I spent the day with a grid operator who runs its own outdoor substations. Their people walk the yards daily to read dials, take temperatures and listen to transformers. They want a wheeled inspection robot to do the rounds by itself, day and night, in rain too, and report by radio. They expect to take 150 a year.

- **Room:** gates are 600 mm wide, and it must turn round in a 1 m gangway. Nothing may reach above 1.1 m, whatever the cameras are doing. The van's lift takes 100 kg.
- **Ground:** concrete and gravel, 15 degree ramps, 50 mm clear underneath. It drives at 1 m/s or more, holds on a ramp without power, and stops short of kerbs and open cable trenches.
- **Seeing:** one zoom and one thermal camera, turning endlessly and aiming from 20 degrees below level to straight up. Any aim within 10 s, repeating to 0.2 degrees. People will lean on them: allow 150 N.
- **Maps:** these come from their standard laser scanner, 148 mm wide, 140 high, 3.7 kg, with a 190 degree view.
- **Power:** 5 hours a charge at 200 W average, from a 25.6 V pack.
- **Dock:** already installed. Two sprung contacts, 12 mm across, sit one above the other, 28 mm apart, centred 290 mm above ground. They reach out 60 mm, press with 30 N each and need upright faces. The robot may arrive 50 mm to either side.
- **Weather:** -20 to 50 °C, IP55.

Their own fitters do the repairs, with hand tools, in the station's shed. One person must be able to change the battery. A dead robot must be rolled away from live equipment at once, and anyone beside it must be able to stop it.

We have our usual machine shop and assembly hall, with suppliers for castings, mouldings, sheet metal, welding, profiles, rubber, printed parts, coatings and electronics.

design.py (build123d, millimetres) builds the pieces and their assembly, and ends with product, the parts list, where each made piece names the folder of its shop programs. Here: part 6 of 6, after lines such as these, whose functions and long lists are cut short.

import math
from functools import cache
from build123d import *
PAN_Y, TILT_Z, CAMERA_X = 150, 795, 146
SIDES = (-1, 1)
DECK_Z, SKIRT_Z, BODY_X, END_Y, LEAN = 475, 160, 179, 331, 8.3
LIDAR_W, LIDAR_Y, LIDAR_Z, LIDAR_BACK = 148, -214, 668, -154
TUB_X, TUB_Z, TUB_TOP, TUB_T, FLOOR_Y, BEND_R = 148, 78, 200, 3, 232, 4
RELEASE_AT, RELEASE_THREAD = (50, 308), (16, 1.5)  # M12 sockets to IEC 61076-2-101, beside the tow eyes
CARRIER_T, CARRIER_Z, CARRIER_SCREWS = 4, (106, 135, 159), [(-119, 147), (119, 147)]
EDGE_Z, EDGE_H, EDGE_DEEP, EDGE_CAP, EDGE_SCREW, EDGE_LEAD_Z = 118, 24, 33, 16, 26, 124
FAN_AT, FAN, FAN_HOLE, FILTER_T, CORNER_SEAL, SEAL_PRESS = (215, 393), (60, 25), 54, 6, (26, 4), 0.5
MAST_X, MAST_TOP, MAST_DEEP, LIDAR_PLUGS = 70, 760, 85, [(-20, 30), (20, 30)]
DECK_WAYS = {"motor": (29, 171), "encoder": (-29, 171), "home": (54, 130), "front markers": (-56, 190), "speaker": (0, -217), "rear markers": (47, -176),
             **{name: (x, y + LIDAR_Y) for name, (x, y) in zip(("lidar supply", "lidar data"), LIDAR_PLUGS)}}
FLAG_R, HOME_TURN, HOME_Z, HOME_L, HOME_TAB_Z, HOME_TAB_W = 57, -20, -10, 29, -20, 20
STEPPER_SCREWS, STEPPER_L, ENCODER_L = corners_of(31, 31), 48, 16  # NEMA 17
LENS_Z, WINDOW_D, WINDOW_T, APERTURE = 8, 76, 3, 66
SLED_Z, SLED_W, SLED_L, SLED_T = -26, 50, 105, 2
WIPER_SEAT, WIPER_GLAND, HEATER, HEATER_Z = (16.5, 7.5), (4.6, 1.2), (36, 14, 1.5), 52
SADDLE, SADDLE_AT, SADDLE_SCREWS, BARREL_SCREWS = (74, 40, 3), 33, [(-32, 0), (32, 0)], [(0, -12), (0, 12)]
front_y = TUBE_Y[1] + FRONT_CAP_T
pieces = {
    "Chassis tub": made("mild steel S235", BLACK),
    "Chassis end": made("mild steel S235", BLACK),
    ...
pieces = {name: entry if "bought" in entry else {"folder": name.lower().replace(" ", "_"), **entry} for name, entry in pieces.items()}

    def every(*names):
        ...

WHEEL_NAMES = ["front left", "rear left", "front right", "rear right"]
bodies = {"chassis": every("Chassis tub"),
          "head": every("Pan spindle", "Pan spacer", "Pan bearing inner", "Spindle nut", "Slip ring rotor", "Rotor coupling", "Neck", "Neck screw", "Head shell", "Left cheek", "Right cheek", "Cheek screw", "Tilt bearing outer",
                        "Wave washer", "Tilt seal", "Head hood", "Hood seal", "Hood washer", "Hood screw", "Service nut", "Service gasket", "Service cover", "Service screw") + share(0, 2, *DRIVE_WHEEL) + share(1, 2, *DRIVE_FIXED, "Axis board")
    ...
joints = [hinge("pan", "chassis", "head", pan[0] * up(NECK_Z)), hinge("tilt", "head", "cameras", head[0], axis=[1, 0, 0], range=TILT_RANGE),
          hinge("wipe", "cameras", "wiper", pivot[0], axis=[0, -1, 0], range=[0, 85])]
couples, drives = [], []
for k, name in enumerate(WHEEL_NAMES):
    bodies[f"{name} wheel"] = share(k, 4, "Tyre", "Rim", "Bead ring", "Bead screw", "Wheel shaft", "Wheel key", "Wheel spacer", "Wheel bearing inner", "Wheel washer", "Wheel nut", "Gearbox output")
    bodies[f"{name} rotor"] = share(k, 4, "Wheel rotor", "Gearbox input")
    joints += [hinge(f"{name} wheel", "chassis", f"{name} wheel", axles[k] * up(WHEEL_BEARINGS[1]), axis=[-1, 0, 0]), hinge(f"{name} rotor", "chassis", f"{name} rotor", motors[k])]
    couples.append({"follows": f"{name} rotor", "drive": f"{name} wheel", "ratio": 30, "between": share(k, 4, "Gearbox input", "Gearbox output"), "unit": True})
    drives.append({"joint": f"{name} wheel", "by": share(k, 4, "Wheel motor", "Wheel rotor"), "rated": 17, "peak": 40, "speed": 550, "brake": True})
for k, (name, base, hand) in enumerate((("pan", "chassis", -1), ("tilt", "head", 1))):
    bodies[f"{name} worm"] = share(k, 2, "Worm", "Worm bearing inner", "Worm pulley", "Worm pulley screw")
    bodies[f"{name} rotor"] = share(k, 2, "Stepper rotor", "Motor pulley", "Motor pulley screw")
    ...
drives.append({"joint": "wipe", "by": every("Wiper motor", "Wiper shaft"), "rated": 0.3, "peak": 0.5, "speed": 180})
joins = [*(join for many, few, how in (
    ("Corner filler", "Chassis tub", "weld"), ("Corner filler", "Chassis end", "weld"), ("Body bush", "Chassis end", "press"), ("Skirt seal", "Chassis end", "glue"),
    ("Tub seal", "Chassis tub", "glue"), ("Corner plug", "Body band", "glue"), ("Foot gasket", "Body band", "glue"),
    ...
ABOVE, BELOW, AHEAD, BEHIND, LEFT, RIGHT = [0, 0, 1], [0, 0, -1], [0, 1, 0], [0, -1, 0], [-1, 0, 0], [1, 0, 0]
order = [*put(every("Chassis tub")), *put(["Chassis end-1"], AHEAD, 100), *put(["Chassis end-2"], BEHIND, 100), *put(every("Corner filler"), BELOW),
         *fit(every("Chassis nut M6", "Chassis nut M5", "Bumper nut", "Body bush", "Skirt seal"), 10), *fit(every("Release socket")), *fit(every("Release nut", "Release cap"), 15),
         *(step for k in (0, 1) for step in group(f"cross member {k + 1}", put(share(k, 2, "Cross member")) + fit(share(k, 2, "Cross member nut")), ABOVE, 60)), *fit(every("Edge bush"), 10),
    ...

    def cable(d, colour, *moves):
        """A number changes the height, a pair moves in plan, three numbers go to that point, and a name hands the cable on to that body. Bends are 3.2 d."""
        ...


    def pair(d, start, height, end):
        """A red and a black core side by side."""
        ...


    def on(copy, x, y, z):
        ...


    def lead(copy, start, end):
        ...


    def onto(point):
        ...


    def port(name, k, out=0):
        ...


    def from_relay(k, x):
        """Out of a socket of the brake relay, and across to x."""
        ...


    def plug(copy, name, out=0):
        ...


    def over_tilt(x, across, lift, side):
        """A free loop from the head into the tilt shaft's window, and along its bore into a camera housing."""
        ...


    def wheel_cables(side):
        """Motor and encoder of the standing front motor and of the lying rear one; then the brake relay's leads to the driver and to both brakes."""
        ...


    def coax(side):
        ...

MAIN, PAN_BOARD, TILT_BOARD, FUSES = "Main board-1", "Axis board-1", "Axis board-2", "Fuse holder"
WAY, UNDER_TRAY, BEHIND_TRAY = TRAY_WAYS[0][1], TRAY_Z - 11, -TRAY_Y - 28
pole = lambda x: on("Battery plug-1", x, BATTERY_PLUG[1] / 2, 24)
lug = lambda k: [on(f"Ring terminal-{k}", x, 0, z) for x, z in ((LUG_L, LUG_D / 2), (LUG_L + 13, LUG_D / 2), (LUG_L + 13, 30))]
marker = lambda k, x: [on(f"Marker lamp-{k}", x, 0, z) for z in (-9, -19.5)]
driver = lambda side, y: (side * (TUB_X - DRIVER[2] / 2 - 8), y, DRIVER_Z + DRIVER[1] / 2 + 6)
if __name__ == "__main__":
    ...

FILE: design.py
    # Rails. The battery gives 20 to 29.2 V, 100 A and 150 A for 10 s, through its own fuse and a plug; its BMS reports charge and temperature on CAN.
    # Drives: time-lag fuse 60 A, contactor; 42 A at full power, and 99 A at peak torque, which the drivers allow for 2 s.
    # Charge: strips, ideal diode, fuse 20 A. The strips are dead off the dock, and the dock charges a flat or switched-off robot; in frost the BMS first warms the cells from it.
    # Electronics: fuse 10 A and main switch to computer, stabiliser and converter. Stabilised 24 V 6 A: lidar and main board. 12 V 1 A: converter to radio and network switch.
    # Main board: 5 V 1 A for the range sensors; 24 V for sonars, safety relay and head; outputs for fans and lamps; an input for the voltage on the strips.
    # Board plugs are JST: VH for the main board's supply; PH for the range sensors, the leads to computer, drivers and dock, and the steppers' encoders; XH for the rest.
    # Each wheel motor, with its brake and encoder, hangs on a channel of its side's driver (12 A, 30 A peak); the drivers are on CAN.
    # Brakes and drivers both brake with 15 N m a wheel at most; the robot would tip at 25. A stop from 1.2 m/s gives back 65 J at up to 580 W: when the battery is full, cold or cut off,
    # the chopper on the drivers' side of the contactor takes it, 640 W at 31 V.
    # The range sensors watch the ground from 0.5 to 1.8 m ahead, and from 0.8 m behind; a kerb or a trench stops the robot within 0.25 m. Sonars, and astern the lidar, see what stands higher.
    # Near an obstacle it slows to 0.3 m/s, which the edges' travel takes up. It drives forward only while the cameras face ahead.
    # Stop button: the safety relay cuts the 24 V of the pan, tilt and wiper motors, and opens the drivers' quick-stop inputs by wire; 0.5 s later the contactor drops and the spring brakes close.
    # A pressed edge opens only the drivers' input for that direction, so that the robot can back off.
    # To move a dead robot, a hand-held 24 V pack is plugged into the socket under either end: while its button is held, it pulls in the brake relay, which takes all four brakes off the drivers and feeds them (1.2 A).
    # Each stepper, with its encoder (A, B and index) and home switch, hangs on its axis board (1.2 A a phase); tilt always homes downward. The head's board, fed through the slip ring,
    # also runs the wiper and gives 12 V 2 A, current-limited, to cameras, window heaters and lamp; on the pan board these three sockets stay empty.
    # The head's two 24 V rails leave the main board through 2.5 A fuses (plugs of 3 A), and the pan board through 1.5 A fuses; behind these the cameras' rail takes 1.1 A and the motors' 0.9.
    # In the slip ring each rail has two ways and the return four, so that a pin of its plugs carries 0.75 A at the fuses' rating; the bus has the last two.
    # Each camera has its own Ethernet link through the slip ring to the switch; the thermal camera also codes the microphone's sound.
    # Cable ties, and the slack with which a hatch comes off before its leads are unplugged, are not drawn
    cables = [
        # Power: 16 mm2 from the battery, 10 to the contactor, 6 to each driver, 2.5 for charging
        cable(7, "red", pole(0), 402, *onto(port(FUSES, 1))),
        cable(7, "black", pole(-14), 412, *onto(port(FUSES, 0))),
        *pair(6, port(FUSES, 2), 455, port("Contactor", 0)),
        *pair(5, port("Contactor", 2), 432, driver(-1, -50)),
        *pair(5, port("Contactor", 3), 458, driver(1, -50)),
        *(cable(3.5, colour, driver(-1, y), z, *onto(port("Brake chopper", k, out)), port("Brake chopper", k)) for k, (colour, y, z, out) in enumerate((("red", 54, 327, 15), ("black", 46, 333, 21)))),
        cable(3, "red", *from_relay(6, 80), (80, 255), (RELEASE_AT[0], 285, 170), *lead("Release socket-1", -40, -15)),
        cable(3, "red", *from_relay(7, 14), (14, 252), 150, (14, -250), *onto(on("Release socket-2", 0, 0, -15))),
        cable(3.5, "black", *lug(1), (16, BEHIND_TRAY), 410, *onto(port("Charge diode", 1))),
        cable(3.5, "red", *lug(2), (24, BEHIND_TRAY), 402, *onto(port("Charge diode", 0))),
        *pair(3.5, port("Charge diode", 3), 418, port(FUSES, 3)),
        cable(5, "red", port(FUSES, 4), 422, (-88, -166), *onto(on("Main switch-1", 0, 0, -36))),
        cable(4, "red", port(FUSES, 5), 412, *onto(port("Stabiliser", 0))),
        cable(4, "red", port("Stabiliser", 1), 396, *onto(plug(MAIN, "supply"))),
        cable(4, "red", port(FUSES, 6), 416, (-81, -180), *onto(port("Computer", 0))),
        cable(4, "red", port(FUSES, 7), 400, (-73, -170), *onto(port("Converter", 0))),
        cable(4, "red", port("Stabiliser", 2), 436, *onto(on("Lidar-1", *LIDAR_PLUGS[0], LIDAR_Z - 15))),
        cable(3, "red", port("Converter", 2), 409, *onto(port("Radio", 2))),
        cable(3, "red", port("Converter", 1), 409, (12, 158), *onto(port("Network switch", 5))),
        # Stop circuit
        cable(4, "yellow", port("Safety relay", 4), 450, (-50, 110), on("Emergency stop body-1", 45, 0, -36), on("Emergency stop body-1", 7.5, 0, -36)),
        cable(3, "yellow", (0, END_Y + CARRIER_T, EDGE_LEAD_Z), (0, WAY), 405, (10, 175), (35, 110, 440), *onto(port("Safety relay", 3))),
        cable(3, "yellow", (0, -END_Y - CARRIER_T, EDGE_LEAD_Z), (0, BEHIND_TRAY), (TUB_X - 8, BEHIND_TRAY), 440, *onto(port("Safety relay", 1))),
        cable(3, "yellow", port("Safety relay", 2), 432, *onto(port("Contactor", 1))),
        cable(4, "yellow", plug(MAIN, "safety relay"), 432, *onto(port("Safety relay", 0))),
        *(cable(4, "yellow", port("Safety relay", k), 443, *onto(driver(side, -8))) for side, k in zip(SIDES, (6, 5))),
        # Data
        cable(4, "purple", plug(MAIN, "drivers") + Vector(2, 0), 392, *onto(driver(-1, -20))),
        cable(3, "purple", pole(14), 375, *onto(plug(MAIN, "drivers") - Vector(2, 0))),
        cable(4, "purple", driver(-1, 30), UNDER_TRAY, *onto(driver(1, 30))),
        cable(4, "grey", plug(MAIN, "computer"), 417, *onto(port("Computer", 5))),
        cable(3, "grey", port("Inertial unit", 0), 414, *onto(port("Computer", 7))),
        cable(4, "blue", port("Computer", 9), 417, *onto(port("Network switch", 4))),
        cable(4, "blue", port("Radio", 4), 392, (0, 165), (24, 151), (54, 151), *onto(port("Network switch", 2))),
        cable(4, "blue", on("Lidar-1", *LIDAR_PLUGS[1], LIDAR_Z - 15), 445, *onto(port("Network switch", 3))),
        cable(4, "black", port("Radio", 0), 392, *coax(-1)),
        cable(4, "black", port("Radio", 3), 392, (-25, 120), *coax(1)),
        cable(4, "grey", on("Speaker-1", 0, 0, -23), (*DECK_WAYS["speaker"], 500), 448, *onto(port("Computer", 3))),
        *(each for side in SIDES for each in wheel_cables(side)),
        # Sensors, fans and lamps
        cable(3, "grey", *lead("Front sonar-1", -28, -50), (20, 205, 427), *onto(plug(MAIN, "right sonar"))),
        cable(3, "grey", *lead("Front sonar-2", -28, -50), (-80, 205, 414), *onto(plug(MAIN, "left sonar"))),
        cable(3, "grey", *lead("Rear sonar-1", -30, -50), (-10, BEHIND_TRAY, 240), 380, *onto(plug(MAIN, "rear sonar"))),
        cable(3, "grey", *lead("Range sensor-1", 12, 20), (-14, WAY + 20, 280), (-14, WAY), 414, *onto(plug(MAIN, "front range"))),
        cable(3, "grey", *lead("Range sensor-2", 12, 22), (-70, -245, 395), (-45, -210, 383), *onto(plug(MAIN, "left range"))),
        cable(3, "grey", *lead("Range sensor-3", 12, 22), (70, -245, 390), (45, -210, 375), *onto(plug(MAIN, "right range"))),
        *(cable(3, "black", (s * (TUB_X - FAN[1] / 2), FAN_AT[0] - FAN[0] / 2, 410), (s * (TUB_X - FAN[1] / 2), 170), (s * 48, 130, 433), *onto(plug(MAIN, name))) for s, name in zip(SIDES, ("left fan", "right fan"))),
        cable(3, "black", plug(MAIN, "dock"), 396, (70, -204), *onto(port("Charge diode", 2))),
        cable(3, "black", plug(MAIN, "pilot lamp"), 428, *onto(on("Pilot bezel-1", 0, 0, -30))),
        cable(3, "black", *marker(1, -2), 540, (-50, 242, 516), (-50, 212), DECK_WAYS["front markers"], 439, *onto(plug(MAIN, "markers") - Vector(1.5, 0))),
        cable(3, "black", *marker(1, 2), *marker(2, 0)[::-1]),
        cable(3, "black", *marker(4, 2), (83, -221, 698), 640, (50, -221), (*DECK_WAYS["rear markers"], 590), 402, *onto(plug(MAIN, "markers") + Vector(1.5, 0))),
        cable(3, "black", *marker(4, -2), (79, -225, 698), 640, (-79, -225), 698, *marker(3, 0)[::-1]),
        # Pan unit, up to the slip ring
        cable(4, "purple", plug(MAIN, "head"), 443, (-20, 60), (-24, 150, 421), *onto(plug(PAN_BOARD, "bus in"))),
        cable(4, "purple", plug(PAN_BOARD, "bus out"), 434, *onto(on("Slip ring-1", -3, 0, 0))),
        *(cable(4, "blue", port("Network switch", k), 435 + 13 * k, *onto(on("Slip ring-1", 2, 3 * s, 0))) for k, s in enumerate(SIDES)),
        cable(3.5, "orange", plug(PAN_BOARD, "motor"), 436, DECK_WAYS["motor"], 499, (22, 120), on("Stepper-1", 21.15, -6, -13)),
        cable(3, "green", plug(PAN_BOARD, "encoder"), 428, DECK_WAYS["encoder"], 505, (-24, 120), on("Stepper-1", 19, 0, -STEPPER_L - 11)),
        cable(3, "grey", on("Home sensor-1", 0, 0, HOME_L), (*DECK_WAYS["home"], DECK_Z), 437, (66, 152), *onto(plug(PAN_BOARD, "home"))),
        # Head, from the slip ring on
        cable(4, "purple", "head", on("Slip ring rotor-1", -2.5, 0, 66), 726, (37, PAN_Y), *onto(plug(TILT_BOARD, "bus in", 13.4)), plug(TILT_BOARD, "bus in")),
        cable(3.5, "orange", "head", plug(TILT_BOARD, "motor"), plug(TILT_BOARD, "motor", 12), *(on("Stepper-2", x, y, -33) for x, y in ((50, -39.4), (50, 0), (21.15, 0)))),
        cable(3, "green", "head", plug(TILT_BOARD, "encoder"), plug(TILT_BOARD, "encoder", 20), *(on("Stepper-2", x, y, -STEPPER_L - 9) for x, y in ((35, -16), (35, 0), (19, 0)))),
        cable(3, "grey", "head", plug(TILT_BOARD, "home"), plug(TILT_BOARD, "home", 16), (10, 122, 764), *lead("Home sensor-2", HOME_L + 21, HOME_L)),
        cable(2.5, "blue", "head", on("Slip ring rotor-1", 2, -2, 66), 712, (25.5, 136, 716), *over_tilt(25.5, 1.5, 0, -1), (-109.5, 125), (-154, 125), on("Thermal camera-1", -8, 12, 0)),
        cable(2.5, "red", "head", plug(TILT_BOARD, "cameras"), plug(TILT_BOARD, "cameras", 25), *over_tilt(25.5, -1.5, 0, -1), (-112.5, 130), (-138, 130), on("Thermal camera-1", 8, 12, 0)),
        cable(2.5, "blue", "head", on("Slip ring rotor-1", 2, 2, 66), 712, (28.5, 140, 716), *over_tilt(28.5, 1.5, -1.5, 1), (109.5, 125), (138, 125), on("Zoom camera-1", -8, -3, -1.5)),
        cable(2.5, "red", "head", plug(TILT_BOARD, "cameras"), plug(TILT_BOARD, "cameras", 19), *over_tilt(31.5, 1.5, 1.5, 1), (109.5, 125), (154, 125), on("Zoom camera-1", 8, -3, 1.5)),
        cable(2.5, "grey", "head", plug(TILT_BOARD, "wiper"), plug(TILT_BOARD, "wiper", 19), *over_tilt(31.5, -1.5, 1.5, 1), TILT_Z + 48, (CAMERA_X + 36, PAN_Y + 10), *lead("Wiper motor-1", -70, -48)),
        cable(2.5, "black", "head", plug(TILT_BOARD, "lamp"), plug(TILT_BOARD, "lamp", 22), *over_tilt(28.5, -1.5, -1.5, 1), TILT_Z - 40, *onto(on("Lamp module-1", 8, 0, SADDLE_AT))),
        cable(2.5, "grey", "cameras", on("Thermal camera-1", 0, 15, -15), (-CAMERA_X, PAN_Y), TILT_Z - 40, *onto(on("Barrel-1", 0, 0, SADDLE_AT)), on("Microphone-1", 0, 0, -12)),
        *(cable(2, "red", "cameras", on(f"{kind} camera-1", 0, 80, SLED_Z + height), TILT_Z + HEATER_Z, on(f"Window heater-{k}", 0, 0, HEATER[2])) for k, kind, height in ((1, "Thermal", 62), (2, "Zoom", 64))),
    ]

    product = {
        "name": "Substation inspection robot, outdoor, four-wheel skid steer",
        "yearly": 150,
        "pieces": pieces, "bodies": bodies, "joins": joins, "joints": joints, "couples": couples, "drives": drives, "order": order, "cables": cables,
        "rolls": {"along": AHEAD, "wheels": [[f"{name} wheel", f"Tyre-{k + 1}"] for k, name in enumerate(WHEEL_NAMES)]},
        "tools": [{"on": "Zoom window-1", "at": [CAMERA_X, PAN_Y + front_y, TILT_Z + LENS_Z], "payload_kg": 0}],  # its cameras are all that it carries
        "show": [{"move": {"roll": 500}, "seconds": 1.5}, {"move": {"pan": -70, "tilt": 35}, "seconds": 1.5}, {"move": {"wipe": 85}, "seconds": 0.5}, {"move": {"wipe": 0}, "seconds": 0.5},
                 {"light": True, "seconds": 0.5}, {"move": {"pan": 0, "tilt": 65}, "seconds": 1.5}, {"move": {"roll": 0, "pan": 40, "tilt": 0}, "seconds": 2}],
        "spec": {"size": [524, 736, 910], "grams": 80000, "volts": 25.6, "watts": 200, "run_hours": 5, "ip": 55, "use": "outdoor", "celsius": [-20, 50],
                 "hot": {heater: 45 for heater in every("Window heater")}},
    }
